**Background**

A disinfection service company treats hospital wards and clinic rooms between uses, and builds its own field equipment. It needs a mobile UV-C disinfection robot that drives itself from place to place in a room and shines on surfaces while its operator stays out of the light.

**Goals**

- Lamps for 254 nm with a rated input of at least 95 W in all, over a lit height of at least 1.0 m.
- Light on one side at a time, spread over less than 180 degrees. From one standing place the robot must treat what lies to its left, ahead and to its right.
- Travel at 0.4 m/s or more, over 1 in 12 ramps and 10 mm door sills.
- 3.5 hours on a charge at an average of 220 W, from a 24 V system that suits the company's chargers.
- Lamps changed on site without tools.

**Constraints**

- At most 560 mm wide and long and 2.0 m high, to pass between beds and through doors.
- At most 75 kg, for two people and a van ramp.
- Handles and stop control take 250 N.
- It should stay upright under a level push of 15% of its weight, 1.5 m above the floor.
- The lamps go out, without relying on software, when a person comes within 4 m on the lit side. No single fault may light them.
- Without power it holds itself on the ramp, yet one person can free it and push it away.
- Outer surfaces near the lamps withstand stray UV-C.
- 30 robots a year. Parts and labour should stay near €9,000 a robot, and dedicated tooling below €8,000 in all.

The designer's answer:

**1. What the room asks of the machine**

I size at the 75 kg limit. With 150 mm wheels, a 1 in 12 ramp asks 75 × 9.81 × 0.083 × 0.075 / 2 = 2.3 Nm a wheel. The hard conflict is a tall lamp on a narrow foot. A push of 15% of the weight at 1.5 m needs 0.15 × 1,500 = 225 mm between the centre of mass and every tipping edge. A 560 mm body can hardly hold that, so mass goes low and the rest is reported in the check.

**2. Three long tubes that shine one way**

Two 36 W T8 tubes give 72 W, which is too little; three give 108 W. Their 1,199.4 mm length covers the height in one piece. Tubes of 600 mm would double the tubes and holders and leave a dark band at mid-height.

The tubes stand 44 mm apart in a bent trough of 1 mm bright aluminium. Their fronts lie 33 mm behind its mouth, so direct light spreads over about 154 degrees.

**3. Turn the lamp, not the robot**

Turning the whole robot needs no extra axis. But its axle lies 110 mm ahead of centre, so the tail would sweep a 355 mm radius between beds, with the lamps off while the wheels move. Instead the lamp turret turns 90 degrees each way between a deck and a cap. A spine behind it joins the two.

- **Bearings:** two 61816 bearings sit at the deck, and the upper one carries the turret's 8 kg or so. They are 22 mm apart, so their play would grow some 58 times at the top. A 6002 in the cap steadies that end, and its pivot slides as the turret warms.
- **Drive:** the centre must stay open for cables, so a NEMA 23 stepper stands behind it and drives an HTD belt, 20 to 80 teeth. The axis gives 3 Nm. Reaching 45 degrees/s in 0.5 s asks at most 8 × 0.125² × 0.785 / 0.5 = 0.2 Nm, plus seal and cable drag.
- **Cables:** half a turn needs no slip ring. Two cables hang through the 68 mm spindle and twist. Screw heads stop the turret 2 degrees past each end of its range.

**4. Wheels, brakes and a nose that catches the fall**

A central axle with castors in front and behind would unload the drive wheels on a sill. I put the two drive wheels forward, 400 mm apart, and two castors behind, only 200 mm apart, so both drive wheels stay loaded when one castor rides up.

- **Motors:** hub motors give 4 Nm rated and 12 Nm peak, with no gearbox to buy and align.
- **Axle:** with half the weight on one wheel, 31 mm outside its clamp, the 15 mm axle with 12 mm flats sees 368 × 31 / 280 = 41 MPa.
- **Brakes:** 3 Nm spring brakes exceed the ramp's 2.3 Nm. A twist-lock knob releases both by Bowden cables, without power.
- **Nose roller:** it runs 15.5 mm above the floor, 112 mm ahead of the axle, and catches a forward tip after about 8 degrees.

**5. Heavy below the deck, light above**

The floor plate is 10 mm S355 steel, about 10 kg. In aluminium the robot would be 7 kg lighter, but its centre of mass would rise by about 45 mm. The 10 kg battery lies directly on it in a tray. Four 30 mm aluminium posts carry a 3 mm electrics shelf and the 6 mm deck.

The spine is four 20 mm T-slot profiles with printed ribs and 1.5 mm aluminium panels. At the stop button, 652 mm above the deck, 250 N puts 250 × 652 / 126.5 / 2 = 644 N on the M5 foot screw of each rear post, if ribs and panels make the four posts act as one frame. The 4 mm bar behind the button sees 250 × 170 / 4 over a net width of 34 mm, or 117 MPa, against about 190 MPa yield.

**6. Covers for thirty robots**

Injection moulds for covers of this size would exceed the tooling aim. So I bend, form or print them.

- Plain half cylinders are 3 mm ASA sheet, bent hot.
- Wheel bulges, turret shells and cap are PETG prints, parted to suit the printer and painted against UV.
- The deck cover is vacuum formed over a simple tool.

**7. Keeping people out of the light**

Four radars of 100 degrees and 6 m range look out all round from the cap. They drop one lamp relay directly. A second relay in series needs a pulse train from the controller. A rear radar is bridged only until the turret turns 10 degrees toward its side.

For driving, the laser scanner slows the robot to 0.07 m/s within 600 mm of the bumper and allows only reversing within 320 mm. The bumper slides 6 mm against two switches that open at 1.5 mm.

**8. Power and wiring**

A 25.6 V, 40 Ah pack holds 1,024 Wh. Keeping 20% in reserve, 220 W runs for 3.7 hours. An inverter feeds a stock ballast behind the reflector. Harnesses are tied to shelf, deck and spine posts; the lamp wires have PTFE insulation.

**Making**

- **Laser-cut sheet and plate:** floor plate, shelf, deck, panels and brackets. Inside bend radii equal the thickness. Clinch nuts serve where the shelf is too thin to tap.
- **Sawn, turned or milled 6061:** base posts, rails, axle clamps, spindle, bearing housings, turret pulley and motor mount, from stock sizes. The spine posts are sawn from 6063 profile.
- **Filament-printed PETG:** front skirts, turret shells, cap, ribs and sensor holders. Shell screw holes are 3.8 mm for M3, to take up shrinkage.
- **ASA sheet:** drum, rear skirt and pads are bent hot. The vacuum-formed deck cover has 3 degrees of draft.
- **Others:** routed acetal bumper, nylon powder handles, rubber strips cut from profile, stainless turned pivot.
- **Bought:** hub motors, castors, roller, stepper, belt, bearings, battery, electronics, sensors, lamps, holders and controls.

**Assembly and service**

1. Fit wheels, drivers, battery tray and posts to the floor plate, then castors, battery, roller and bumper.
2. Build the shelf on the bench, set it in, wire it, and add the sensor bay.
3. Build the turret drive and spine posts on the deck, and bolt it down.
4. Slide deck cover and ribs down the posts. Add computer, back panels and handles.
5. Build the turret aside, lower it onto the spindle's two pins, and drive three screws from above.
6. Close the frame with top plate and cap, then fit side panels and base covers.
7. Push in the tubes, lock each by a quarter turn, and hang the camera in front with two thumb screws.

Lamp changes reverse step 7. The computer comes out sideways behind a side panel.

**Check against the brief**

- **Size:** met; 506 mm wide, about 499 mm long, 1,812 mm high.
- **Mass:** about 65 kg, added up from the parts; to be tested on a scale.
- **Lamp power and lit height:** met; 108 W and about 1.15 m.
- **One-sided light, left to right:** met; 154 degrees direct, turned through 180.
- **Speed:** met; 0.5 m/s is 64 rpm, and the motors reach 95.
- **Ramp:** met for driving up forward and for holding; 2.3 Nm against 4 Nm rated and 3 Nm of brake. The drivers limit reversing to 2.5 Nm a wheel, which leaves 0.2 Nm, or about 0.7% of the weight, for rolling drag at 75 kg. That is hardly enough, so a higher limit that is still safe for people behind must be worked out, and backing up a ramp is to be tested.
- **Sill:** clearance met at 15.5 mm; the climb is to be tested.
- **Run time on 24 V:** 3.7 hours calculated; to be tested. The pack charges to 29.2 V at 8 A; whether the company's chargers give that has to be asked, and is open.
- **250 N:** calculated above for the stop bar and post feet; the whole path, handles included, is to be tested. The ribs are screwed to the front posts only, so the feet must first be worked out for posts that bend singly, with up to 250 × 652 / 4 = 41 Nm each.
- **15% push:** missed. The centre of mass is estimated 104 mm behind the axle and 400 mm high. A forward push at 1.5 m lifts the castors at about 65 × 9.81 × 104 / 1,500 = 44 N. The nose roller then catches the robot, but the 96 N that the target asks would still tip it over the roller. A backward push tips it at about 51 N when the castors have swung forward. The foot must reach further out on every side, until each tipping edge lies at least 225 mm from the centre of mass however the castors swing. Whether that fits within 560 mm and 75 kg, and still keeps both drive wheels loaded on a sill, is to be checked.
- **People and single faults:** the radars' range is 6 m against the 4 m asked, to be tested with people. Against single faults two relays stand in series, but a radar whose output sticks on leaves its sector unguarded by hardware, so the single-fault target is missed. Each sector needs a second radar, independent of the first, that holds the other relay. At the rear these need a bridge of their own, switched by the turret itself and not by its motor; to be tested.
- **Tool-free lamps:** met; two thumb screws and a quarter turn of each tube, all by hand.
- **Freeing by hand:** met by the release knob; the pushing force is to be tested.
- **Stray UV:** paint and aluminium serve this; to be tested.
- **Cost:** not costed. Printed and bent covers, stock lamps and hub motors serve it. Before release, parts and labour must be added up against €9,000, and tooling, with the deck cover's form, against €8,000.

Two weak spots remain. An obstacle wholly below the scanner's plane, and missed by camera and floor sensors, is met at 0.5 m/s, too fast for the bumper's stroke. A second scanner, low enough to see feet and a person lying down but high enough to look over the foot of a ramp, must slow and stop the drives even while the first one's fields are clear. Its room ahead of the battery is to be checked, and its fields are to be tested. And the battery comes out only after skirts, bumper, roller and gate.

Four changes, the higher reversing limit among them, are not yet in the model that follows, and it can't be released without them.

design.py (build123d, millimetres) builds the pieces and their assembly, and ends with product, the parts list, where each made piece names the folder of its shop programs. Its other words: bodies: what moves as one, the first standing still; joins: how the copies of a body hold; joints: a tree, each at 0 in the pose drawn; stops: copies that meet at the end of a range; couples: gears, screws, belts and cables; followers: pushed along until they touch; rolls: how it runs on the floor; cables: drawn only; order: each copy with the way it comes from, and how far; show: about six seconds of the product at work; along: threaded on before the wire is fixed; yearly: how many are made in a year; spec: the ratings, loads, sizes and flows of such a product; drives: what moves each axis; tools: tool points with their payload; harnesses: wires and cables with their ends, holds and runs, cut to length. Part 1 of 4:

FILE: design.py
"""Mobile UV-C disinfection robot. Two hub wheels and two castors carry a round base. A spine at its back holds the cap
and a turret with three tubes turns between deck and cap. The robot drives toward +y; the turret faces its right side."""

import math
from functools import cache

from build123d import *

# ---------------------------------------------------------------- sizes
# A bearing is an angle round an upright axis, from straight ahead (+y) toward the right (+x).
WALL, LIP, SEAM_GAP, PLAY, LAP_PLAY, PAINT_T = 3, 2, 0.5, 0.3, 0.15, 0.05

# Base covers
DRUM_R, SKIRT_Z, SEAM_Z, RIM_Z, DECK_Z = 245, 20, 237, 385, 405
INNER_R = DRUM_R - WALL
LAP_R = INNER_R - LAP_PLAY
DECK_H, DECK_ROUND, DECK_WALL, DECK_DRAFT = 19.2, 8, 2.7, 3
LIP_Z = (222, 252)
ARCH_X, ARCH_ROOT_X, ARCH_Y, ARCH_Z, ARCH_R, ARCH_ROOT_R, ARCH_ROUND, ARCH_BLEND = 244, 90, 95, 106, 101, 113, 15, 25
SKIRT_SPLIT_X, TONGUE = -8, 20  # the front skirt is parted to suit the printer
BUMPER_T, BUMPER_END_Y, BUMPER_CORNER_Y, BUMPER_NOSE_Y, BUMPER_NOSE_R, BUMPER_GAP = 15, 184, 202, 259, 200, 8
BUMPER_GUIDES, BUMPER_RESTS, BUMPER_LUG_W, BUMPER_LUG_T = [(151, 168), (-151, 168)], [(55, 216), (-55, 216)], 18, 7.5
BUMPER_TRAVEL, GUIDE_D, GUIDE_L, GUIDE_SLOT = 6, 6, 8, 6.3
STRIP_W, STRIP_H, STRIP_Z, FLANKS = 10, 5, (130, 395), (90, -90)
FLANK_R, FLANK_PAD_ARC, FLANK_PAD_ZS, FLANK_SCREW_ARC = DRUM_R + PAINT_T + WALL, 10, ((205, 255), (361, 383)), 5
FLANK_BEARINGS = tuple(b + s * FLANK_SCREW_ARC / 2 for b in FLANKS for s in (-1, 1))
BAY_BEARING, BAY_Y, BAY_Z, BAY_TOP, BAY_W, BAY_T, BAY_SCREW_X, BAY_SCREW_Z = 45, 170, 290, RIM_Z + 1, 339, 2, 68, 311
BAY_CAMERA_Y, BAY_CAMERA_Z, SCANNER_Y, CAMERA_CABLE_X, CAMERA_CABLE_D = 214, 360, 205, 88, 16
SONAR_BEARINGS, SONAR_Z, SONAR_R, SONAR_PITCH, SONAR_WINDOW = (162, -162), 260, 238.5, 26, 16
FRONT_FEET, LAPPED_FEET, HANGER_BEARINGS = (28, -28), FLANK_BEARINGS[1:3], (146, -146)
OPEN_SEAM, OPEN_RIM = (40, -40, 151, -151), (50, -50, 151, -151)
FOOT_BEARINGS, SEAM_BEARINGS, RIM_BEARINGS = FRONT_FEET + LAPPED_FEET, OPEN_SEAM + FLANK_BEARINGS, OPEN_RIM + FLANK_BEARINGS
DECK_BEARINGS, DECK_SCREW_R, LAP_SCREW_Z = (60, 90, 120, -60, -90, -120), 222, 219

# Chassis
FLOOR_Z, FLOOR_T, SHELF_Z, SHELF_T, PLATE_Z, PLATE_T, PLATE_R = 18, 10, 228, 3, 388, 6, 236
FLOOR_TOP, SHELF_TOP, PLATE_TOP = FLOOR_Z + FLOOR_T, SHELF_Z + SHELF_T, PLATE_Z + PLATE_T
BASE_POSTS = [(185, -85), (-185, -85), (115, 150), (-115, 150)]
BASE_POST, BASE_POST_L, POST_END_DEPTH, POST_FACE_DEPTH, POST_BOLT_Z, POST_BOLT_PITCH = 30, PLATE_Z - FLOOR_TOP, 24, 16, 134, 32
SLOT = (6.2, 1.8, 11, 6, 1.1, 4.2, 5)  # T-slot profile 20: mouth, lip, chamber, depth, web, core hole, thread
BRACKET_W, BRACKET_T, BRACKET_FOOT, BRACKET_REACH, BRACKET_RISE, BRACKET_END, HANGER_W = 14, 4, 26, 19, 16, 8, 20
SPACER_H = 8
BUMPER_TOP = FLOOR_TOP + BUMPER_LUG_T
NOSE_Z = BUMPER_TOP + 1  # the skirt's edge over the bumper
FOOT_ROW, SEAM_ROW, RIM_ROW = FLOOR_TOP + BRACKET_RISE, SHELF_TOP + BRACKET_RISE, PLATE_Z - BRACKET_RISE

# Running gear
WHEEL_D, WHEEL_W, RIM_D, TRACK, AXLE_Y, AXLE_D, AXLE_FLATS = 150, 46, 118, 400, 110, 15, 12  # the wheels stand as far forward as their arches allow
AXLE_Z = WHEEL_D / 2
CLAMP_X, CLAMP_W, CLAMP_L, CLAMP_CAP_T, CLAMP_PINCH = 154, 30, 60, 10, 0.5
CLAMP_H = AXLE_Z + AXLE_FLATS / 2 - CLAMP_PINCH - FLOOR_TOP
CLAMP_FEET, CLAMP_BOLTS, CLAMP_BOLT_DEPTH = [(x, y) for x in (-8, 8) for y in (-22, 22)], [(0, -18), (0, 18)], 17
CLAMP_SLOT, CLAMP_EDGE = (AXLE_D + 0.1, AXLE_FLATS - CLAMP_PINCH), 0.4
CASTORS, CASTOR_D, CASTOR_W, CASTOR_TRAIL, CASTOR_H, CASTOR_PLATE_T, CASTOR_ROOM = [(100, -140), (-100, -140)], 75, 24, 25, 100, 2.5, 134
CASTOR_BOLTS = [(x, y) for x in (-24, 24) for y in (-22, 22)]
BRIDGE_T, BRIDGE_H, BRIDGE_BACK_Y = 4, 62, -198
ROLLER_D, ROLLER_W, ROLLER_Y, ROLLER_GAP = 25, 30, 222, 15.5  # the roller passes over a 15 mm sill, and lands before the bumper does
ROLLER_Z, ROLLER_FORK, ROLLER_FORK_T, ROLLER_FEET = ROLLER_GAP + ROLLER_D / 2, (36, 20, 17.5), 2.5, [(-29, 0), (29, 0)]
RELEASE_Z, RELEASE_W, RELEASE_L, RELEASE_FEET, RELEASE_WINDOW = 172, 40, 36, [(-12, -20), (12, -20)], 44
RELEASE_LEVER_R, RELEASE_LEVER_X, BOWDEN_D = 39, 35, 4  # the cable's seat on each brake: above the axle, and inward from the wheel's middle
HANGER_RISE, BAY_RISE = CASTOR_H - FOOT_ROW, BAY_SCREW_Z - SHELF_TOP

# Electrics in the base
BATTERY, BATTERY_Y, BATTERY_SOCKET = (180, 260, 170), 62, (30, 140)
TRAY_T, TRAY_LIP, STRAP_Y, STRAP_W, STRAP_TIP_X, GATE_TIP_X = 2, 30, 40, 50, 120, 126
PAD_X, PAD_W, PAD_T, PAD_SQUEEZE = 73, 25, 6, 2
STRAP_SIDE_X, STRAP_H, STRAP_HOLES = BATTERY[0] / 2 + 1, BATTERY[2] + 1, [(x, y) for x in (-110, 110) for y in (-14, 14)]
BATTERY_FRONT, GATE_Y = BATTERY_Y + BATTERY[1] / 2, BASE_POSTS[2][1] + BASE_POST / 2
GATE_H, GATE_HOLES = BATTERY_FRONT + PAD_T - PAD_SQUEEZE - GATE_Y, [(x, s * POST_BOLT_PITCH / 2) for x, _ in BASE_POSTS[2:] for s in (-1, 1)]
DRIVER, DRIVERS, DRIVER_FEET = (33, 118, 76), [(153, -7), (-153, -7)], [(0, -50), (0, 50)]
DROP_AT, DROP_EARS, DROP_H = (0, -216), [(-18.5, 0), (18.5, 0)], 13.5
LOOKOUT_X, LOOKOUT_Y, LOOKOUT_H, LOOKOUT_BEARING, LOOKOUT_TILT = 105, 186, 7, 20, 40  # the floor sensors aim 385 ahead of the tyres
FLOOR_SENSOR, FLOOR_SENSOR_EARS, LOOKOUT_FEET, LOOKOUT_WINDOW = (27, 10, 2), [(-10.5, 0), (10.5, 0)], [(-11.5, 9), (11.5, 9)], (15, 18)
BUMP_SWITCH, BUMP_SWITCHES, BUMP_SWITCH_FEET, PLUNGER_D, PLUNGER_OUT = (28, 20, 10), [(126, 178), (-126, 178)], [(-10, -4), (10, -4)], 5, 8
INVERTER, INVERTER_AT, INVERTER_FEET = (186, 100, 45), (0, -140), [(x, y) for x in (-70, 70) for y in (-25, 25)]
FRAME_EARTH_AT = (150, -160)
CONVERTER, CONVERTER_AT, CONVERTER_FEET = (54, 100, 28), (-80, 72), [(0, -40), (0, 40)]
FUSE_AT, FUSE_FEET, FUSE_STUD_Y, FUSE_H = (-170, -30), [(0, -28), (0, 28)], 15, 14
DIODE, DIODE_AT, DIODE_FEET, DIODE_STUD_Y = (22, 56, 14), (-104, -146), [(0, -22), (0, 22)], 17
DIN_AT, DIN_L, DIN_FEET, RELAY = (90, 70), 66, [(-24, 0), (24, 0)], (22.5, 98, 100)
FANS, FAN, FAN_T, FAN_BOLTS = [(168, 55), (-168, 55)], 80, 25, [(x, y) for x in (-35.75, 35.75) for y in (-35.75, 35.75)]
POWER_BOARD, POWER_AT, POWER_HOLES = (170, 100), (0, -38), [(x, y) for x in (-80, 0, 80) for y in (-45, 45)]
CONTROL_BOARD, CONTROL_AT, CONTROL_HOLES = (130, 80), (20, -140), [(x, y) for x in (-60, 60) for y in (-35, 35)]
BOARD_T, BOARD_CORNER, STANDOFF_L = 1.6, 3, 12
SHELF_WAYS, PLATE_WAYS, WAY_D = [(122, -30), (-122, -30)], [(50, -181), (-50, -181)], 36
SERVICE_BEARING, SERVICE_R, SERVICE_W, SERVICE_FEET, SOCKET_Z, ISOLATOR_Z = -133, 220, 56, [(-18, -20), (18, -20)], 272, 330
CABLE_POST_AT, DROP_WAY, SHELF_TIES = (-6, 69), (0, -205), [(115, -85), (-115, -85), (108, 22), (95, -62)]
BUMPER_WAYS, BUMPER_TIES = [(122, 119), (-122, 119)], [(45, 132), (-45, 132)]
DECK_TIES = [(78, -25), (78, -110), (100, 105), (102, -70), (-102, 15), (-100, -105), (-78, -20), (128, -90), (100, 15), (-100, 105), (-102, -60)]
SCANNER_Z, SCANNER_BODY, SCANNER_BOLTS = 251, 50, [(-20, -20), (20, 20)]
SONAR_FEET, SONAR_EARS = [(-19, -7), (19, -7)], [(-21, 9), (21, -9)]

# Spine and cap
BACK_Y, BACK_X, SIDE_LEAN, SIDE_L, PANEL_T, PANEL_MARGIN = -213, 121, 20, 179, 1.5, 5
TIERS = (DECK_Z, 817, 1231, 1652)
TOP_Z, TOP_T, CAP_TOP = TIERS[-1], 4, 1706
CAP_BLEND = 40
CAP_SPLIT_Y = -43  # the cap is parted at its waist to suit the printer
BACK_W, SIDE_W = 2 * (BACK_X - PANEL_MARGIN), SIDE_L - PANEL_MARGIN
BACK_SCREW_X, SIDE_SCREW_X, PANEL_EDGE, JOGGLE = 103, 70, 10, 9
RIB_H, RIB_BEAM, RIB_FRONT_Y, RIB_TAB, COLLAR, TURRET_GAP = 20, 10, -57, 16, 4, 5
REAR_POSTS, FRONT_POSTS = [(85, -197.5), (-85, -197.5)], [(35, -71), (-35, -71)]
SPINE_POST, SPINE_POST_L, STEM_W, STEM_L, BARB_W, LAP_NOTCH = 20, TOP_Z - PLATE_TOP, 3, 12, 4.4, 3.5
BEZEL, SCREEN, SCREEN_WINDOW, SCREEN_Z = (166, 262, 9), (142, 238, 6), (128, 228), 1402
BEZEL_BOLTS, SCREEN_BACK = [(x, z) for x in (-77, 77) for z in (-110, 110)], (70, 90, 14)
GASKET_T, GASKET_SQUEEZE = 1.5, 0.5
STOP_BAR_H, STOP_BAR_END, STOP_BAR_HOLE = 70, 22, 36
KEY_Z, STOP_Z, START_Z, TIE_MOUNT_Z = 1167, 1046, 439, 1203
HANDLE_X, HANDLE_Z, HANDLE_L, HANDLE_W, HANDLE_H, HANDLE_PITCH, HANDLE_STUD_Z = 60, 637, 200, 20, 31, 178, 652
CARRIER, CARRIER_BOLT_Z, COMPUTER = (190, 206, 4), 60, (117, 112, 37)
COMPUTER_FLANGE, COMPUTER_BOLTS = (142, 84, 1.5), [(x, y) for x in (-65, 65) for y in (-35, 35)]
BEACON_Y, BEACON_D, BEACON_FOOT_D, BEACON_FOOT_H, BEACON_H = -115, 68, 74, 26, 106
BEACON_BOLTS = [(-26, 0), (26, 0)]
EYE_BEARINGS, EYE_Z, EYE_D, EYE_H, EYE_L = (22, -22), 1682, 26, 10, 26
NOSE_BOSSES, TAIL_BOSSES = [(96, 122), (-96, 122), (81, -5), (-81, -5)], [(50, -185), (-50, -185), (55, -105), (-55, -105)]
TOP_WAY, TOP_WAY_D = (0, -125), 70
RADAR, RADAR_FOOT, RADAR_FEET, RADAR_PAD = (28, 10, 24), (20, 2), [(-9, -15.5), (9, -15.5)], 8
RADAR_BEARINGS, NOSE_RADAR_R, TAIL_RADAR_AT = (45, 135), 115, (92, -188)

# Turret, in its own frame: the axis at the origin, the light toward +y
TURRET_Y, TURRET_R, TURRET_TURN, FACE_Y, SILL_Y, MOUTH_X = 69, 125, 90, 52, 62, 96
REFLECTOR, REFLECTOR_T = [(MOUTH_X, FACE_Y), (80, 8), (58, -18)], 1
SHELL_ZS, SCREW_ROWS, SIDE_ROW_Y, SPOT_X = (449, 833, 1217, 1617), [458 + 96 * k for k in range(13)], 38, 117
SHELL_HOLE_D = 3.8  # wide for M3: a printed tier shrinks, and grows when warm, against its rails
LAND_T, LAND_L, LAND_RAMP, LAND_BEARINGS = 0.6, 210, 3, (67, 77)
DISC_Z, DISC_T, DISC_R, HEAD_TOP, TURRET_CAMERA_Z = 407, 5, 121.5, 1650, 1633
TUBE_D, TUBE_L, TUBE_PIN_L, TUBE_PLAY, TUBES = 26, 1199.4, 7.1, 1.6, [(-44, 6), (0, 6), (44, 6)]  # T8 tube with G13 caps
PIN_D, PIN_PITCH, PIN_SLOT = 2.4, 12.7, 2.8  # G13
HOLDER_D, HOLDER_H, HOLDER_TAIL, HOLDER_BOLTS = 32, 14, (14, 38, 10), [(-11, 0), (11, 0)]
RAIL_Z = DISC_Z + DISC_T
TUBE_Z = RAIL_Z + HOLDER_H
RAIL_L = TUBE_L + TUBE_PLAY + 2 * HOLDER_H
RAIL_TOP = RAIL_Z + RAIL_L
RAIL_T, RAIL_W, RAILS, BACK_RAIL = 10, 20, [(104, 41), (-104, 41)], (0, -60)
END_BOSSES, DISC_WAYS, DISC_WAY_D, HOME_R = [(112, 0), (-112, 0)], [(18, -32), (-18, -32)], 18, 90
BALLAST, BALLAST_CASE, BALLAST_Z, BALLAST_PITCH, EARTH_Z, BOND_Z = (40, 28, 280), 250, 1030, 266, 860, 1300
CAMERA, CAMERA_BOLT_X = (90, 25, 25), 22.5
HEAD_WAY, WELL, WELL_Y, LEDGE_W, LEDGE_BEARINGS = (70, -6), (140, 34), 35, 8, (120, 240)
SILL_H, PIN_WAY_W, PIN_WAY_Z = 10, 14, 2
CAMERA_HANGER_T, CAMERA_HANGER_H, CAMERA_HANGER_Y, THUMB_SCREWS = 4, 14, 28, [(36, 37), (-36, 37)]

# Turret drive
BEARING_D, BEARING_OD, BEARING_W, BEARING_ZS = 80, 100, 10, (368, 390)  # 61816
HOUSING_OD, HOUSING_FLANGE_D, HOUSING_FLANGE_T, HOUSING_BOLT_R, HOUSING_WAIST_D = 112, 146, 8, 65, 95
SPINDLE_Z, SPINDLE_BORE, SPINDLE_MOUTH, SPINDLE_FLANGE_D, SPINDLE_FLANGE_T, SHOULDER_D = 365, 68, 82, 104, 6, 85
FLANGE_BOLT_R, FLANGE_BOLTS, FLANGE_DOWELS, PULLEY_BOLT_R = 46, (0, 50, -50), (120, -120), 37
DOWEL_HOLE, MAGNET_HOLE, PULLEY_BOLT_DEPTH, PULLEY_PIN_HOLE, PULLEY_PIN_DEPTH = 4.1, 6.1, 9, 3.1, 6
BELT_PITCH, BELT_W, BELT_BACK, BELT_LINE, BELT_Z, GROOVE_D, GROOVE_DEPTH = 5, 9, 1.7, 0.57, 353, 3.5, 2.2  # HTD 5M
PULLEY_TEETH, PINION_TEETH, PULLEY_Z, PULLEY_W, BELT_SPAN = 80, 20, 351, 13, 194.2  # the span of a 650 mm belt
PULLEY_R, PINION_R = (teeth * BELT_PITCH / math.tau - BELT_LINE for teeth in (PULLEY_TEETH, PINION_TEETH))
MOTOR_Y, MOTOR_Z, MOTOR, MOTOR_L, MOTOR_PILOT = TURRET_Y - BELT_SPAN, 372, 57, 100, 38.1  # NEMA 23
MOTOR_BOLTS = [(x, y) for x in (-23.57, 23.57) for y in (-23.57, 23.57)]  # NEMA 23
MOUNT, MOUNT_FLOOR, MOUNT_GAP, MOUNT_BOLTS = (90, 60, 20), 4, 60, [(x, y) for x in (-38, 38) for y in (-18, 18)]
MOUNT_BORE, MOUNT_BOLT_DEPTH = MOTOR_PILOT + 0.1, 14
PIVOT_D, PIVOT_FLANGE_D, PIVOT_FLANGE_T, PIVOT_PILOT_D, PIVOT_BOLT_R = 15, 60, 4, 12, 22
TOP_BEARING_OD, TOP_BEARING_W, TOP_BEARING_Z = 32, 9, 1653  # 6002
CUP_D, CUP_SPIGOT_D, CUP_H, CUP_BOLT_R = 64, 40, 13, 26
END_STOP_R, END_STOP_BEARING = 90, 83.5  # screw heads meet 2 degrees past each end of the range, so that no hand can wind up the cables

# Fasteners by thread: pitch, clearance hole, and head diameter, head height and key
PITCH = {3: 0.5, 4: 0.7, 5: 0.8, 6: 1, 8: 1.25}
CLEAR = {3: 3.4, 4: 4.5, 5: 5.5, 6: 6.6, 8: 9}
BUTTON_HEADS = {3: (5.7, 1.65, 2), 4: (7.6, 2.2, 2.5), 5: (9.5, 2.75, 3), 6: (10.5, 3.3, 4), 8: (14, 4.4, 5)}
CAP_HEADS = {3: (5.5, 3, 2.5), 4: (7, 4, 3), 6: (10, 6, 5)}
CLINCH_HOLE, CLINCH_BODIES = {4: 5.4, 6: 8.7}, {4: (7.9, 2), 6: (11, 4)}
SUNK_HEAD, STANDOFF_D, PANEL_HOLE, SHOULDER_THREAD_L, THUMB_THREAD_L = 2.24, 4.2, 22.3, 6, 10

# ---------------------------------------------------------------- places and features
UP, DOWN = (Align.CENTER, Align.CENTER, Align.MIN), (Align.CENTER, Align.CENTER, Align.MAX)
FLIP, TO_FRONT, TO_BACK, TO_RIGHT, TO_LEFT = Rot(0, 180, 0), Rot(-90, 0, 0), Rot(90, 0, 0), Rot(0, 90, 0), Rot(0, -90, 0)
CUT = Mode.SUBTRACT
AXIS = Pos(0, TURRET_Y, 0)
TURRET = AXIS * Rot(0, 0, -TURRET_TURN)
BACK = Pos(0, BACK_Y, 0)
CORNERS = [Pos(s * BACK_X, BACK_Y, 0) * Rot(0, 0, -s * (135 - SIDE_LEAN / 2)) for s in (1, -1)]
SIDES = [Pos(s * BACK_X, BACK_Y, 0) * Rot(0, 0, s * (90 + SIDE_LEAN)) * Pos(s * (PANEL_MARGIN + SIDE_W / 2), 0, 0) for s in (1, -1)]
WHEELS = [Pos(TRACK / 2, AXLE_Y, AXLE_Z) * TO_RIGHT, Pos(-TRACK / 2, AXLE_Y, AXLE_Z) * TO_LEFT * Rot(0, 0, 180)]
CLAMPS = [(CLAMP_X, AXLE_Y), (-CLAMP_X, AXLE_Y)]
POSTS = [Pos(x, y, FLOOR_TOP) * Rot(0, 0, 180 * (y > 0)) for x, y in BASE_POSTS]
LOOKOUTS = [Pos(s * LOOKOUT_X, LOOKOUT_Y, BAY_TOP) * Rot(0, 0, -s * LOOKOUT_BEARING) for s in (1, -1)]
LOOKOUT_SEAT = Pos(0, 0, LOOKOUT_H) * Rot(LOOKOUT_TILT, 0, 0)
PLAIN_RIBS, LAP_RIB = [Pos(0, 0, DECK_Z), Pos(0, 0, TIERS[2]) * FLIP, Pos(0, 0, TIERS[2]), Pos(0, 0, TOP_Z) * FLIP], Pos(0, 0, TIERS[1])


def ring(radius, bearings):
    return [(radius * math.sin(math.radians(b)), radius * math.cos(math.radians(b))) for b in bearings]


def around(centres, pattern):
    return [(x + dx, y + dy) for x, y in centres for dx, dy in pattern]


def outward(bearing, radius, z):
    """A place whose +y points away from the axis."""
    return Rot(0, 0, -bearing) * Pos(0, radius, z)


def over(points, z):
    return [Pos(x, y, z) for x, y in points]


def under(points, z):
    return [Pos(x, y, z) * FLIP for x, y in points]


def both_ends(length):
    return [FLIP, Pos(0, 0, length)]


def within(frames, places):
    return [frame * place for frame in frames for place in places]


def on_drum(bearings, z):
    return [outward(b, DRUM_R, z) * TO_FRONT for b in bearings]


def front_half(bearings):
    return [b for b in bearings if abs(b) < 90]


def rear_half(bearings):
    return [b for b in bearings if abs(b) > 90]


def plan(places):
    return [(p.position.X, p.position.Y) for p in places]


def feet(brackets):
    return plan(within(brackets, [Pos(0, -BRACKET_REACH, 0)]))


def bore(places, d, depth):
    """Holes in the part being built, down the -z of each place."""
    with Locations(*places):
        Cylinder(d / 2, depth, align=DOWN, mode=CUT)


def sink(places, thread, depth):
    """Countersunk holes for ISO 10642 screws."""
    bore(places, CLEAR[thread], depth)
    with Locations(*places):
        Cone(thread / 2, SUNK_HEAD * thread / 2, (SUNK_HEAD - 1) * thread / 2, align=DOWN, mode=CUT)


def pierce(points, d):
    """Round holes in the sketch being drawn."""
    with Locations(*points):
        Circle(d / 2, mode=CUT)


def tie_bridges(points, width, turn=0):
    """Pairs of slots in the sketch being drawn, for cable ties."""
    with Locations(*[Pos(p) * Rot(0, 0, turn) for p in points]), GridLocations(2 * width, 0, 2, 1):
        SlotOverall(width + 6, width, rotation=90, mode=CUT)


def block(x, y, z, mode=Mode.ADD):
    """A box between two limits on each axis."""
    with Locations((sum(x) / 2, sum(y) / 2, sum(z) / 2)):
        Box(abs(x[1] - x[0]), abs(y[1] - y[0]), abs(z[1] - z[0]), mode=mode)


def span(width):
    return (-width / 2, width / 2)


def mirrored(half):
    """An outline from its right half."""
    return [*half, *((-x, y) for x, y in reversed(half))]


def folded(line, t, plane):
    """Section of a sheet that lies to the left of a line, with inside bend radii of one thickness."""
    near = [Vector(p) for p in line]
    ways = [(b - a).normalized() for a, b in zip(near, near[1:])]
    lefts = [Vector(-w.Y, w.X) for w in (ways[0], *ways, ways[-1])]
    far = [p + (a + b) * (t / (1 + a.dot(b))) for p, a, b in zip(near, lefts, lefts[1:])]
    with BuildSketch(plane) as section:
        Polygon(*near, *reversed(far), align=None)
        for k in range(1, len(near) - 1):
            outside, inside = (near[k], far[k]) if ways[k - 1].cross(ways[k]).Z > 0 else (far[k], near[k])
            fillet(section.vertices().sort_by_distance(inside)[0], t)
            fillet(section.vertices().sort_by_distance(outside)[0], 2 * t)
    return section.sketch


def half_section(points):
    """Half section (radius, z) of a round piece."""
    with BuildSketch(Plane.XZ) as section:
        Polygon(*points, align=None)
    return section.sketch


def band(radius, wall, z, bearings, mode=Mode.ADD):
    """Part of an upright ring, between two heights and two bearings."""
    section = half_section([(radius - wall, z[0]), (radius, z[0]), (radius, z[1]), (radius - wall, z[1])])
    revolve(Rot(0, 0, 90 - bearings[1]) * section, Axis.Z, bearings[1] - bearings[0], mode=mode)


FOOT_BRACKETS = [outward(b, LAP_R - (LIP if b in LAPPED_FEET else BUMPER_TRAVEL), FLOOR_TOP) for b in FOOT_BEARINGS]
SEAM_BRACKETS = [outward(b, LAP_R - LIP, SHELF_TOP) for b in SEAM_BEARINGS]
RIM_BRACKETS = [outward(b, LAP_R, PLATE_Z) * FLIP for b in RIM_BEARINGS]
HANGERS = [outward(b, math.sqrt(LAP_R**2 - (HANGER_W / 2) ** 2), CASTOR_H) * FLIP for b in HANGER_BEARINGS]
BAY_BRACKETS = [Pos(x, BAY_Y - BAY_T, SHELF_TOP) for x in span(2 * BAY_SCREW_X)]
SHELF_BRACKETS = within(POSTS, [Pos(0, -BASE_POST / 2, SHELF_Z - FLOOR_TOP) * FLIP])
POST_HOLES = [Pos(0, -BASE_POST / 2, z - FLOOR_TOP) * TO_BACK for z in (*(POST_BOLT_Z + z for z in span(POST_BOLT_PITCH)), SHELF_Z - BRACKET_RISE)]
BRIDGE_BOLTS, GATE = within(POSTS[:2], POST_HOLES[:2]), Pos(0, GATE_Y, POST_BOLT_Z) * TO_FRONT
STRAP_BOLTS, DROP_BOLTS, BUMP_SWITCH_BOLTS = around([(0, STRAP_Y)], STRAP_HOLES), around([DROP_AT], DROP_EARS), around(BUMP_SWITCHES, BUMP_SWITCH_FEET)
CABLE_POST = Pos(*CABLE_POST_AT, SHELF_TOP) * Rot(0, 0, 90)
SERVICE = outward(SERVICE_BEARING, SERVICE_R, 0)
RELEASE, RELEASE_BOLTS = SERVICE * Pos(0, 0, RELEASE_Z) * TO_FRONT, plan(within([SERVICE], over(RELEASE_FEET, 0)))
ROLLER_AXLE, ROLLER_BOLTS = Pos(0, ROLLER_Y, ROLLER_Z) * TO_RIGHT, around([(0, ROLLER_Y)], ROLLER_FEET)
FLOOR_SINKS = {8: BASE_POSTS, 6: around(CLAMPS, CLAMP_FEET), 4: feet(FOOT_BRACKETS) + around(DRIVERS, DRIVER_FEET)}
FLOOR_THREADS = {5: BUMPER_GUIDES + ROLLER_BOLTS, 4: STRAP_BOLTS, 3: DROP_BOLTS + BUMP_SWITCH_BOLTS}
RADAR_Z = CAP_TOP - WALL - RADAR_PAD
NOSE_RADARS = [AXIS * outward(s * RADAR_BEARINGS[0], NOSE_RADAR_R, RADAR_Z) for s in (1, -1)]
TAIL_RADARS = [Pos(s * TAIL_RADAR_AT[0], TAIL_RADAR_AT[1], RADAR_Z) * Rot(0, 0, -s * RADAR_BEARINGS[1]) for s in (1, -1)]
SONARS = [outward(b, SONAR_R, SONAR_Z) for b in SONAR_BEARINGS]
EYES = [AXIS * outward(b, TURRET_R - 1, EYE_Z) * TO_FRONT for b in EYE_BEARINGS]
CAMERAS = [Pos(0, BAY_CAMERA_Y, BAY_CAMERA_Z), TURRET * Pos(0, FACE_Y + LIP, TURRET_CAMERA_Z)]
CAMERA_BOLTS = [Pos(x, -WALL, 0) * TO_BACK for x in span(2 * CAMERA_BOLT_X)]
BOARD_POSTS = around([POWER_AT], POWER_HOLES) + around([CONTROL_AT], CONTROL_HOLES)
HOUSING_BOLTS, PULLEY_BOLTS, PULLEY_PIN = ring(HOUSING_BOLT_R, range(0, 360, 60)), ring(PULLEY_BOLT_R, range(0, 360, 60)), ring(PULLEY_BOLT_R, [30])
PIVOT_BOLTS, CUP_BOLTS = ring(PIVOT_BOLT_R, range(45, 360, 90)), ring(CUP_BOLT_R, range(0, 360, 120))
HOME_AT = plan([TURRET * Pos(0, -HOME_R, 0)])[0]
FIXED_STOP, TURNING_STOPS = (0, TURRET_Y - END_STOP_R), ring(END_STOP_R, span(2 * END_STOP_BEARING))
LAP_SCREWS = on_drum([0], FOOT_ROW) + on_drum([0], LAP_SCREW_Z)


# ---------------------------------------------------------------- chassis
def make_floor_plate():
    """Thick steel, flush below: it keeps the centre of mass low, and carries the nose roller ahead of the posts."""
    well_x, well_l = (TRACK - WHEEL_W) / 2 - 5, WHEEL_D - 14
    with BuildPart() as plate:
        with BuildSketch() as outline:
            Circle(PLATE_R)
            with Locations(*[(s * (well_x + 50), AXLE_Y) for s in (1, -1)]):
                Rectangle(100, well_l, mode=CUT)
            for x, y in CASTORS:
                SlotCenterPoint((1.5 * x, 1.5 * y), (x, y), CASTOR_ROOM, mode=CUT)
            with Locations((0, ROLLER_Y - ROLLER_D / 2 - 3)):
                Rectangle(ROLLER_FORK[0] + 1, 2 * ROLLER_D, align=(Align.CENTER, Align.MIN), mode=CUT)
            fillet(outline.vertices().filter_by(lambda v: v.Y > 0 or math.hypot(v.X, v.Y) > PLATE_R - 1), 4)
            for thread, points in FLOOR_THREADS.items():
                pierce(points, thread)
            with Locations(DROP_AT):
                RectangleRounded(26, 10, 2, mode=CUT)
        extrude(amount=FLOOR_T)
        for thread, points in FLOOR_SINKS.items():
            sink(under(points, 0), thread, FLOOR_T)
    return plate.part


def make_axle_clamp():
    with BuildPart() as clamp:
        Box(CLAMP_W, CLAMP_L, CLAMP_H, align=UP)
        block(span(CLAMP_W), span(CLAMP_SLOT[0]), (CLAMP_H - CLAMP_SLOT[1], CLAMP_H), CUT)
        chamfer(clamp.edges().filter_by(Axis.X).group_by(Axis.Z)[-1].sort_by(Axis.Y)[1:3], CLAMP_EDGE)
        bore(over(CLAMP_BOLTS, CLAMP_H) + under(CLAMP_FEET, 0), 6, CLAMP_BOLT_DEPTH)
    return clamp.part


def make_axle_cap():
    with BuildPart() as cap:
        Box(CLAMP_W, CLAMP_L, CLAMP_CAP_T, align=UP)
        bore(under(CLAMP_BOLTS, 0), CLEAR[6], CLAMP_CAP_T)
    return cap.part


def make_castor_bridge():
    """An angle section from rear post to rear post. The castors stand so close together that both drive wheels stay loaded when one castor rides up."""
    x, y = BASE_POSTS[0]
    face = y - BASE_POST / 2
    with BuildPart() as bridge:
        extrude(folded([(BRIDGE_BACK_Y, 0), (face, 0), (face, BRIDGE_H)], BRIDGE_T, Plane.YZ), x + BASE_POST / 2, both=True)
        fillet(bridge.edges().filter_by(Axis.Y).group_by(Axis.Z)[-1], 8)
        Cylinder(PLATE_R, BRIDGE_H, align=UP, mode=Mode.INTERSECT)
        bore([Pos(0, 0, -CASTOR_H) * bolt * FLIP for bolt in BRIDGE_BOLTS], CLEAR[6], BRIDGE_T)
        bore(under(around(CASTORS, CASTOR_BOLTS), 0), CLINCH_HOLE[6], BRIDGE_T)
        bore(under(feet(HANGERS) + RELEASE_BOLTS, 0), CLEAR[4], BRIDGE_T)
    return bridge.part


def bracket_holes(rise):
    return [*under([(0, -BRACKET_REACH)], 0), Pos(0, 0, rise) * TO_FRONT]


def angle_bracket(rise, hole, width=BRACKET_W):
    """Its foot lies on z = 0, its upright faces +y at y = 0."""
    with BuildPart() as bracket:
        extrude(folded([(-BRACKET_FOOT, 0), (0, 0), (0, rise + BRACKET_END)], BRACKET_T, Plane.YZ), width / 2, both=True)
        for place, d in zip(bracket_holes(rise), (4, hole)):
            bore([place], d, BRACKET_T)
    return bracket.part


def make_cover_bracket():
    return angle_bracket(BRACKET_RISE, 4)


def make_long_bracket():
    return angle_bracket(HANGER_RISE, 4, HANGER_W)


def make_bay_bracket():
    return angle_bracket(BAY_RISE, 4)


def make_shelf_bracket():
    return angle_bracket(BRACKET_RISE, CLEAR[6])


def make_base_post():
    with BuildPart() as post:
        Box(BASE_POST, BASE_POST, BASE_POST_L, align=UP)
        bore(both_ends(BASE_POST_L), 8, POST_END_DEPTH)
        bore(POST_HOLES, 6, POST_FACE_DEPTH)
    return post.part


def make_battery_tray():
    """With skirts, bumper, roller and gate off and its plug pulled, the battery slides straight out forward, from under the strap."""
    back = BATTERY_FRONT - BATTERY[1] - TRAY_T
    with BuildPart() as tray:
        extrude(folded([(back, TRAY_LIP), (back, 0), (BATTERY_FRONT, 0)], TRAY_T, Plane.YZ), BATTERY[0] / 2 - 10, both=True)
        with BuildSketch(), Locations((0, STRAP_Y)):
            RectangleRounded(2 * STRAP_TIP_X, STRAP_W, 3)
        extrude(amount=TRAY_T)
        bore(under(STRAP_BOLTS, 0), CLEAR[4], TRAY_T)
    return tray.part


def battery_hat(tip_x, height, holes, d):
    with BuildPart() as hat:
        extrude(folded(mirrored([(-tip_x, 0), (-STRAP_SIDE_X, 0), (-STRAP_SIDE_X, height)]), TRAY_T, Plane.XZ), STRAP_W / 2, both=True)
        bore(under(holes, 0), d, TRAY_T)
    return hat.part


def make_battery_strap():
    return battery_hat(STRAP_TIP_X, STRAP_H, STRAP_HOLES, CLEAR[4])


def make_battery_gate():
    """Its pads press the battery back against the tray's lip."""
    return battery_hat(GATE_TIP_X, GATE_H, GATE_HOLES, CLEAR[6])


def make_battery_pad():
    with BuildPart() as pad:
        Box(PAD_W, STRAP_W, PAD_T, align=UP)
    return pad.part


SHELF_SCREWS = [*feet(SEAM_BRACKETS + BAY_BRACKETS + [CABLE_POST]), *plan(within([SERVICE], over(SERVICE_FEET, 0))),
                *around([FUSE_AT], FUSE_FEET), *around([DIODE_AT], DIODE_FEET), *around([CONVERTER_AT], CONVERTER_FEET)]
INVERTER_SCREWS, FAN_SCREWS, DIN_SCREWS = around([INVERTER_AT], INVERTER_FEET), around(FANS, FAN_BOLTS), around([DIN_AT], DIN_FEET)
SHELF_NUTS = [*FAN_SCREWS, *DIN_SCREWS, FRAME_EARTH_AT]


def make_shelf():
    with BuildPart() as shelf:
        with BuildSketch():
            Circle(PLATE_R)
            with Locations(*BASE_POSTS):
                RectangleRounded(BASE_POST + 1, BASE_POST + 1, 1.5, mode=CUT)
            pierce(FANS, FAN - 6)
            pierce(SHELF_WAYS, WAY_D)
            pierce([DROP_WAY, *BUMPER_WAYS], DISC_WAY_D)
            tie_bridges(SHELF_TIES, SHELF_T + 1)
            tie_bridges(BUMPER_TIES, SHELF_T + 1, 90)
            pierce(SHELF_SCREWS + INVERTER_SCREWS + feet(SHELF_BRACKETS), CLEAR[4])
            pierce(plan(within(SONARS, over(SONAR_FEET, 0))) + around([(0, SCANNER_Y)], SCANNER_BOLTS), CLEAR[3])
            pierce(BOARD_POSTS, STANDOFF_D)
            pierce(SHELF_NUTS, CLINCH_HOLE[4])
        extrude(amount=SHELF_T)
    return shelf.part


def control_bracket(width, holes, heights):
    """An angle for units of size 22 at these heights."""
    with BuildPart() as bracket:
        extrude(folded([(-30, 0), (0, 0), (0, max(heights) + width / 2 - 2)], BRACKET_T, Plane.YZ), width / 2, both=True)
        fillet(bracket.edges().filter_by(Axis.Y).group_by(Axis.Z)[-1], 8)
        bore(under(holes, 0), 4, BRACKET_T)
        bore([Pos(0, 0, z) * TO_FRONT for z in heights], PANEL_HOLE, BRACKET_T)
    return bracket.part


def make_service_panel():
    return control_bracket(SERVICE_W, SERVICE_FEET, [z - SHELF_TOP for z in (SOCKET_Z, ISOLATOR_Z)])


def make_release_bracket():
    return control_bracket(RELEASE_W, RELEASE_FEET, [RELEASE_Z - CASTOR_H - BRIDGE_T])


def make_deck_plate():
    with BuildPart() as plate:
        with BuildSketch() as outline:
            Circle(PLATE_R)
            for s in (1, -1):  # room for the floor sensors and their leads
                with Locations((s * (LOOKOUT_X + 10), BAY_Y + 38)):
                    Rectangle(120, 80, mode=CUT)
                with Locations((s * (LOOKOUT_X - 30), BAY_Y)):
                    Rectangle(40, 50, mode=CUT)
            fillet(outline.vertices().filter_by(lambda v: v.Y > TURRET_Y), 4)
            pierce([(0, TURRET_Y)], HOUSING_OD + PLAY)
            with Locations((0, MOTOR_Y)):
                RectangleRounded(MOTOR + 2, MOTOR + 10, 3, mode=CUT)
            with Locations(*around([(0, MOTOR_Y)], MOUNT_BOLTS)):
                SlotCenterToCenter(8, CLEAR[5], rotation=90, mode=CUT)  # the belt is tensioned here
            with Locations((155, 20), (-155, 20)):
                RectangleRounded(70, 150, 25, mode=CUT)  # hand holes
            pierce(PLATE_WAYS, WAY_D)
            tie_bridges(DECK_TIES, PLATE_T)
            pierce(BASE_POSTS, CLEAR[8])
            pierce(REAR_POSTS + FRONT_POSTS + around([(0, TURRET_Y)], HOUSING_BOLTS), CLEAR[5])
            pierce(feet(RIM_BRACKETS), CLEAR[4])
            pierce(ring(DECK_SCREW_R, DECK_BEARINGS), 4)
            pierce([HOME_AT], 8)
        extrude(amount=PLATE_T)
    return plate.part


def make_scanner_pedestal():
    with BuildPart() as pedestal:
        with BuildSketch():
            RectangleRounded(SCANNER_BODY, SCANNER_BODY, 4)
            Circle(20, mode=CUT)
            pierce(SCANNER_BOLTS, CLEAR[3])
        extrude(amount=SCANNER_Z - SHELF_TOP)
    return pedestal.part


def make_sonar_holder():
    with BuildPart() as holder:
        block(span(52), (-12, -2), (SHELF_TOP - SONAR_Z, 14))
        block(span(6), (-2, INNER_R - SEAM_GAP - SONAR_R), (LIP_Z[1] + 1 - SONAR_Z, 14))  # keeps the sender's sound from the receiver
        bore([Pos(x, 0, 0) * TO_FRONT for x in span(SONAR_PITCH)], 16.5, 12)
        bore([Pos(x, -12, z) * TO_BACK for x, z in SONAR_EARS], 1.9, 8)
        bore(under(SONAR_FEET, SHELF_TOP - SONAR_Z), 2.5, 9)
    return holder.part


def make_floor_sensor_holder():
    """A wedge on the bay's roof."""
    with BuildPart() as holder:
        block(span(32), (-6, 14), (0, 11))
        with Locations(LOOKOUT_SEAT):
            Box(40, 40, 10, align=UP, mode=CUT)
        block(span(LOOKOUT_WINDOW[0] - 1), (-2, 14), (0, 11), CUT)
        bore(within([LOOKOUT_SEAT], over(FLOOR_SENSOR_EARS, 0)), 1.9, 6)
        bore(under(LOOKOUT_FEET, 0), 2.5, 9)
    return holder.part


# ---------------------------------------------------------------- base covers
def arch_section(x, radius):
    with BuildSketch(Plane.YZ.offset(x)) as section:
        with BuildLine():
            crown = ThreePointArc((ARCH_Y - radius, ARCH_Z), (ARCH_Y, ARCH_Z + radius), (ARCH_Y + radius, ARCH_Z))
            Polyline(crown @ 1, (ARCH_Y + radius, 0), (ARCH_Y - radius, 0), crown @ 0)
        make_face()
    return section.sketch


@cache
def skirt_body(inset):
    """The drum with the right wheel arch blended into it, as a solid."""
    with BuildPart() as body:
        loft([arch_section(ARCH_ROOT_X, ARCH_ROOT_R - inset), arch_section(ARCH_X - inset, ARCH_R - inset)], ruled=True)
        fillet(body.edges().group_by(Axis.X)[-1].filter_by(lambda e: e.center().Z > 1), ARCH_ROUND - inset)
        Cylinder(DRUM_R - inset, SEAM_Z, rotation=(0, 0, 180), align=UP)
        crease = body.edges().filter_by(lambda e: all(abs(math.hypot((e @ t).X, (e @ t).Y) + inset - DRUM_R) < 0.01 for t in (0, 0.5, 1)))
        fillet(crease.filter_by(lambda e: 1 < (e @ 0.5).Z < SEAM_Z - 1 and (e @ 0.5).X > 0), ARCH_BLEND + inset)
    return body.part


def front_skirt(edge_x):
    """The right half of the front skirt from edge_x outward, with a lip under the drum and a tongue under the rear skirt."""
    with BuildPart() as skirt:
        add(skirt_body(0))
        add(skirt_body(WALL), mode=CUT)
        block((edge_x, 2 * DRUM_R), (SEAM_GAP, 2 * DRUM_R), (SKIRT_Z, SEAM_Z - SEAM_GAP), Mode.INTERSECT)
        block(span(4 * DRUM_R), (BUMPER_END_Y - BUMPER_GAP, 2 * DRUM_R), (0, NOSE_Z), CUT)
        band(INNER_R + 1, BUMPER_TRAVEL + 1, (NOSE_Z, FOOT_ROW + BRACKET_END), (FRONT_FEET[0] - 2, FRONT_FEET[0] + 2))  # reaches over the bumper's way to the bracket
        band(INNER_R + 1, LIP + 1, (LIP_Z[0], SEAM_Z - SEAM_GAP), (4, 89))
        band(LAP_R, LIP - LAP_PLAY, (SEAM_Z - SEAM_GAP, LIP_Z[1]), (4, 89))
        band(INNER_R + 1, LIP + 1, (FOOT_ROW - TONGUE / 2, FOOT_ROW + TONGUE / 2), (87, 89.8))
        band(INNER_R, LIP, (FOOT_ROW - TONGUE / 2, FOOT_ROW + TONGUE / 2), (89.8, 94.5))
        right = on_drum([b for b in FOOT_BEARINGS if b > 0], FOOT_ROW) + on_drum([b for b in SEAM_BEARINGS if 0 < b < 90], SEAM_ROW)
        bore(right, CLEAR[4], WALL + BUMPER_TRAVEL + 1)
        bore(within(right, [Pos(0, 0, 10)]), 9, 10)  # spot faces where the blend begins
    return skirt.part


def make_right_skirt():
    with BuildPart() as skirt:
        add(front_skirt(SKIRT_SPLIT_X))
        bore(LAP_SCREWS, CLEAR[4], WALL + 1)
    return skirt.part


def make_left_skirt():
    with BuildPart() as skirt:
        add(front_skirt(PLAY - SKIRT_SPLIT_X).mirror(Plane.YZ))
        lap = (NOSE_Z, SHELF_Z - 2)
        band(INNER_R + 1, LIP + 1, lap, (-5, -2))
        band(INNER_R, LIP, lap, (-2, 2))
        for boss in ((lap[0], FOOT_ROW + 7), (LAP_SCREW_Z - 7, lap[1])):
            band(INNER_R, 8, boss, (-2, 2))
        bore(LAP_SCREWS, 5, 12)
    return skirt.part


REAR_SKIRT_HOLES = [
    *((b, FOOT_ROW, CLEAR[4]) for b in rear_half(FOOT_BEARINGS + HANGER_BEARINGS)),
    (SERVICE_BEARING, RELEASE_Z, RELEASE_WINDOW),
]
SEAM_STRIP_HOLES = [(b, SEAM_ROW, CLEAR[4]) for b in rear_half(SEAM_BEARINGS)]
FRONT_DRUM_HOLES = [(b, z, CLEAR[4]) for row, z in ((SEAM_BEARINGS, SEAM_ROW), (RIM_BEARINGS, RIM_ROW)) for b in front_half(row)]
REAR_DRUM_HOLES = [
    *SEAM_STRIP_HOLES,
    *((b, RIM_ROW, CLEAR[4]) for b in rear_half(RIM_BEARINGS)),
    *((b + math.degrees(x / DRUM_R), SONAR_Z, SONAR_WINDOW) for b in SONAR_BEARINGS for x in span(SONAR_PITCH)),
    (SERVICE_BEARING, SOCKET_Z, 34), (SERVICE_BEARING, ISOLATOR_Z, 40),
]
REAR_SKIRT = DRUM_R, WALL, (SKIRT_Z, SEAM_Z - SEAM_GAP), (90, 270), REAR_SKIRT_HOLES
SEAM_STRIP = INNER_R, LIP, LIP_Z, (90, 270), SEAM_STRIP_HOLES
REAR_DRUM = DRUM_R, WALL, (SEAM_Z, RIM_Z), (90, 270), REAR_DRUM_HOLES
FRONT_DRUM = DRUM_R, WALL, (SEAM_Z, RIM_Z), span(180 - 2 * math.degrees(SEAM_GAP / DRUM_R)), FRONT_DRUM_HOLES
LOWER_FLANK_PAD, UPPER_FLANK_PAD = ((FLANK_R, WALL, z, span(FLANK_PAD_ARC), [(b, row, CLEAR[4]) for b in span(FLANK_SCREW_ARC)])
                                    for z, row in zip(FLANK_PAD_ZS, (SEAM_ROW, RIM_ROW)))


def rolled_cover(radius, wall, z, bearings, holes):
    with BuildPart() as cover:
        band(radius, wall, z, bearings)
        for bearing, height, d in holes:
            bore([outward(bearing, radius, height) * TO_FRONT], d, 2 * wall)
    return cover.part


def make_rear_skirt():
    return rolled_cover(*REAR_SKIRT)


def make_seam_strip():
    return rolled_cover(*SEAM_STRIP)


def make_rear_drum():
    return rolled_cover(*REAR_DRUM)


def make_lower_flank_pad():
    return rolled_cover(*LOWER_FLANK_PAD)


def make_upper_flank_pad():
    return rolled_cover(*UPPER_FLANK_PAD)


def make_front_drum():
    with BuildPart() as drum:
        add(rolled_cover(*FRONT_DRUM))
        band(DRUM_R + 1, WALL + 2, (BAY_Z, RIM_Z), span(2 * BAY_BEARING), CUT)
    return drum.part


CAMERA_WAY = Pos(CAMERA_CABLE_X, BAY_Y, BAY_CAMERA_Z) * TO_FRONT
BAY_SCREWS = [Pos(x, BAY_Y, BAY_SCREW_Z) * TO_FRONT for x in span(2 * BAY_SCREW_X)]
POST_SCREWS = [Pos(x, BAY_Y - BAY_T, BAY_CAMERA_Z) * TO_BACK for x in span(CAMERA_BOLT_X)]


def make_sensor_bay():
    with BuildPart() as bay:
        back, floor = BAY_Y - BAY_T, BAY_Z - BAY_T
        extrude(folded([(DRUM_R, BAY_TOP), (back, BAY_TOP), (back, floor), (DRUM_R, floor)], BAY_T, Plane.YZ), BAY_W / 2, both=True)
        Cylinder(INNER_R - PLAY, DECK_Z, align=UP, mode=Mode.INTERSECT)
        bore([Pos(0, SCANNER_Y, BAY_Z)], 47, BAY_T)
        bore([CAMERA_WAY], DISC_WAY_D, BAY_T)
        bore(BAY_SCREWS, CLEAR[4], BAY_T)
        bore(POST_SCREWS + within(LOOKOUTS, over(LOOKOUT_FEET, 0)), CLEAR[3], BAY_T)
        with BuildSketch(*map(Plane, LOOKOUTS)):
            RectangleRounded(*LOOKOUT_WINDOW, 2, align=(Align.CENTER, Align.MIN))
        extrude(amount=-BAY_T, mode=CUT)
    return bay.part


def make_camera_post():
    with BuildPart() as post:
        with BuildSketch(Plane.XZ.offset(-BAY_Y)), Locations((0, BAY_CAMERA_Z)):
            SlotCenterToCenter(2 * CAMERA_BOLT_X, 18)
        extrude(amount=BAY_Y - BAY_CAMERA_Y)
        bolts = within(CAMERAS[:1], CAMERA_BOLTS)
        bore(bolts, CLEAR[3], WALL)
        bore(within(bolts, [FLIP]), 10, BAY_CAMERA_Y - BAY_Y)
        bore(POST_SCREWS, 2.5, 11)
    return post.part


def deck_dish(inset, below=0):
    """The deck cover's shape as a solid, with its rim on z = 0."""
    lean, height = math.tan(math.radians(DECK_DRAFT)), DECK_H - inset
    with BuildPart() as dish:
        revolve(half_section([(0, -below), (DRUM_R - inset + lean * below, -below), (DRUM_R - inset - lean * height, height), (0, height)]), Axis.Z)
        fillet(dish.edges().sort_by(Axis.Z)[-1], DECK_ROUND - inset)
    return dish.part


def deck_openings():
    with BuildSketch() as openings:
        Polygon(*mirrored([(106, BACK_Y + 4), (50, RIB_FRONT_Y - 2)]), align=None)  # under the spine
        fillet(openings.vertices(), 5)
        with Locations((0, TURRET_Y)):
            Circle(SPINDLE_FLANGE_D / 2 + 2)
    return openings.sketch

def make_deck_cover():
    with BuildPart() as cover:
        add(deck_dish(0))
        add(deck_dish(DECK_WALL), mode=CUT)
        extrude(Pos(0, 0, DECK_H) * deck_openings(), 2 * DECK_WALL, both=True, mode=CUT)
        bore(over(ring(DECK_SCREW_R, DECK_BEARINGS), DECK_H), CLEAR[4], DECK_WALL)
    return cover.part


def bumper_outline():
    with BuildSketch() as outline:
        Polygon((ARCH_X, BUMPER_END_Y), (ARCH_X, BUMPER_CORNER_Y), (0, BUMPER_NOSE_Y), (-ARCH_X, BUMPER_CORNER_Y), (-ARCH_X, BUMPER_END_Y), align=None)
        Circle(INNER_R + SEAM_GAP, mode=CUT)
        for x, y in BUMPER_GUIDES + BUMPER_RESTS:
            root = math.sqrt(DRUM_R**2 - (abs(x) - BUMPER_LUG_W / 2) ** 2)
            with Locations((x, root)):
                Rectangle(BUMPER_LUG_W, root - y + BUMPER_LUG_W / 2, align=(Align.CENTER, Align.MAX))
        for x, y in BUMP_SWITCHES:
            with Locations((x + math.copysign(6, x), y + BUMP_SWITCH[1] / 2 + PLUNGER_OUT)):
                Rectangle(24, 18, align=(Align.CENTER, Align.MIN))  # the plunger bears here
        fillet(outline.vertices().filter_by(lambda v: abs(v.X) > 1), 4)
        fillet(outline.vertices().sort_by(Axis.Y)[-1], BUMPER_NOSE_R)
    return outline.sketch


BUMPER_REBATE = INNER_R + SEAM_GAP + 1, BUMPER_END_Y + 1, BUMPER_T - BUMPER_LUG_T  # where it is thinned to glide on the floor plate


def bumper_slots():
    with BuildSketch() as slots, Locations(*around(BUMPER_GUIDES, [(0, BUMPER_TRAVEL / 2)])):
        SlotOverall(BUMPER_TRAVEL + GUIDE_D, GUIDE_SLOT, rotation=90)
    return slots.sketch


def make_bumper():
    """The springs of two plunger switches hold it forward against two shoulder screws; a touch anywhere along it opens one of them."""
    radius, reach, depth = BUMPER_REBATE
    with BuildPart() as bumper:
        extrude(bumper_outline(), BUMPER_T)
        with BuildSketch():
            Circle(radius)
            Rectangle(3 * DRUM_R, 2 * reach)
        extrude(amount=depth, mode=CUT)
        extrude(bumper_slots(), BUMPER_T, mode=CUT)
    return bumper.part


def make_flank_strip():
    with BuildPart() as strip:
        with BuildSketch() as section:
            Rectangle(STRIP_W, STRIP_H, align=(Align.CENTER, Align.MIN))
            fillet(section.vertices().group_by(Axis.Y)[-1], STRIP_H - 1)
        extrude(amount=STRIP_Z[1] - STRIP_Z[0])
    return strip.part


# ---------------------------------------------------------------- turret drive
HOUSING_H, HOUSING_FLANGE_Z = BEARING_ZS[1] + BEARING_W - BEARING_ZS[0], PLATE_Z - BEARING_ZS[0]
SPINDLE_H, PULLEY_H = DISC_Z - SPINDLE_Z, BEARING_ZS[0] - PLAY - PULLEY_Z  # the upper bearing carries the weight, the lower floats
EDGE = 0.5  # lead-in chamfers
HOUSING_SEAT_D, CUP_SEAT_D = BEARING_OD - 0.02, TOP_BEARING_OD - 0.02  # M7 for the two 61816, N7 for the 6002


def make_bearing_housing():
    with BuildPart() as housing:
        Cylinder(HOUSING_OD / 2, HOUSING_H, align=UP)
        with Locations((0, 0, HOUSING_FLANGE_Z)):
            Cylinder(HOUSING_FLANGE_D / 2, HOUSING_FLANGE_T, align=DOWN)
        bore([FLIP], HOUSING_WAIST_D, HOUSING_H)
        bore(both_ends(HOUSING_H), HOUSING_SEAT_D, BEARING_W)
        ends = housing.edges().filter_by(GeomType.CIRCLE).group_by(Axis.Z)
        chamfer(ends[0] + ends[-1], EDGE)
        bore(over(HOUSING_BOLTS, HOUSING_FLANGE_Z), 5, HOUSING_FLANGE_T)
    return housing.part


JOURNAL_D, JOURNAL_L = BEARING_D - 0.02, BEARING_ZS[1] + BEARING_W - SPINDLE_Z


def make_spindle():
    """Hollow: the lamp and camera cables hang through it."""
    flare = (SPINDLE_MOUTH - SPINDLE_BORE) / 2
    with BuildPart() as spindle:
        Cylinder(JOURNAL_D / 2, SPINDLE_H, align=UP)
        chamfer(spindle.edges().sort_by(Axis.Z)[0], EDGE)
        with Locations((0, 0, SPINDLE_H)):
            Cylinder(SHOULDER_D / 2, SPINDLE_H - JOURNAL_L, align=DOWN)
            Cylinder(SPINDLE_FLANGE_D / 2, SPINDLE_FLANGE_T, align=DOWN)
            Cone(SPINDLE_BORE / 2, SPINDLE_MOUTH / 2, flare, align=DOWN, mode=CUT)
        bore([FLIP], SPINDLE_BORE, SPINDLE_H)
        bore(over(ring(FLANGE_BOLT_R, FLANGE_BOLTS + FLANGE_DOWELS), SPINDLE_H), 4, SPINDLE_FLANGE_T)
        bore(under(PULLEY_BOLTS, 0), 3, PULLEY_BOLT_DEPTH)
        bore(under(PULLEY_PIN, 0), 3, PULLEY_PIN_DEPTH)
        with Locations(*over(PULLEY_PIN, PULLEY_PIN_DEPTH)):
            Cone(1.5, 0, 0.9, align=UP, mode=CUT)  # the drill's point
    return spindle.part


GROOVE_R = PULLEY_R - GROOVE_DEPTH + GROOVE_D / 2
PULLEY_SEAT_D, PULLEY_SEAT_H = BEARING_D + 0.05, PULLEY_Z + PULLEY_H - SPINDLE_Z


def toothed(radius, teeth):
    with BuildSketch() as rim:
        Circle(radius)
        with PolarLocations(radius - GROOVE_DEPTH + GROOVE_D / 2, teeth):
            Circle(GROOVE_D / 2, mode=CUT)
    return rim.sketch


def make_turret_pulley():
    with BuildPart() as pulley:
        extrude(toothed(PULLEY_R, PULLEY_TEETH), PULLEY_W)
        Cylinder(SHOULDER_D / 2, PULLEY_H, align=UP)
        bore([FLIP], SPINDLE_BORE, PULLEY_H)
        bore([Pos(0, 0, PULLEY_H)], PULLEY_SEAT_D, PULLEY_SEAT_H)
        chamfer(pulley.edges().group_by(Axis.Z)[-1].sort_by(SortBy.RADIUS)[0], EDGE)
        bore(under(PULLEY_BOLTS, 0), CLEAR[3], PULLEY_H)
        bore(under(PULLEY_PIN, 0), PULLEY_PIN_HOLE, PULLEY_H)
    return pulley.part


def make_motor_mount():
    with BuildPart() as mount:
        Box(*MOUNT, align=UP)
        block(span(MOUNT_GAP), span(MOUNT[1]), (MOUNT_FLOOR, MOUNT[2]), CUT)
        bore([FLIP], MOUNT_BORE, MOUNT_FLOOR)
        bore(under(MOTOR_BOLTS, 0), CLEAR[5], MOUNT_FLOOR)
        bore(over(MOUNT_BOLTS, MOUNT[2]), 5, MOUNT_BOLT_DEPTH)
    return mount.part


PIVOT_Z = RAIL_TOP + DISC_T
PIVOT_H, PIVOT_STUB_D = TOP_BEARING_Z + TOP_BEARING_W + 1 - PIVOT_Z, PIVOT_D - 0.02
PIVOT_SPIGOT = PIVOT_PILOT_D - 0.05, DISC_T - 1


def make_top_pivot():
    """It slides into the top bearing as far as the lengths of spine and turret ask, and further as the lamps warm the turret."""
    with BuildPart() as pivot:
        Cylinder(PIVOT_FLANGE_D / 2, PIVOT_FLANGE_T, align=UP)
        Cylinder(PIVOT_STUB_D / 2, PIVOT_H, align=UP)
        Cylinder(PIVOT_SPIGOT[0] / 2, PIVOT_SPIGOT[1], align=DOWN)
        ends = pivot.edges().filter_by(GeomType.CIRCLE).sort_by(Axis.Z)
        chamfer([ends[0], ends[-1]], EDGE)
        sink(over(PIVOT_BOLTS, PIVOT_FLANGE_T), 4, PIVOT_FLANGE_T)
    return pivot.part


CUP_SEAT_H, CUP_EYE_D = TOP_BEARING_Z + TOP_BEARING_W - TOP_Z, 28


def make_bearing_cup():
    with BuildPart() as cup:
        Cylinder(CUP_SPIGOT_D / 2, TOP_T, align=UP)
        with Locations((0, 0, TOP_T)):
            Cylinder(CUP_D / 2, CUP_H - TOP_T, align=UP)
        bore([FLIP], CUP_EYE_D, CUP_H)
        bore([FLIP], CUP_SEAT_D, CUP_SEAT_H)
        chamfer(cup.edges().group_by(Axis.Z)[0], EDGE)
        bore(over(CUP_BOLTS, CUP_H), 4, CUP_H - TOP_T)
    return cup.part


# ---------------------------------------------------------------- turret
RAIL_X, RAIL_FACE_Y = RAILS[0][0] + RAIL_T / 2, FACE_Y - REFLECTOR_T
END_FACE_Y = FACE_Y + LIP
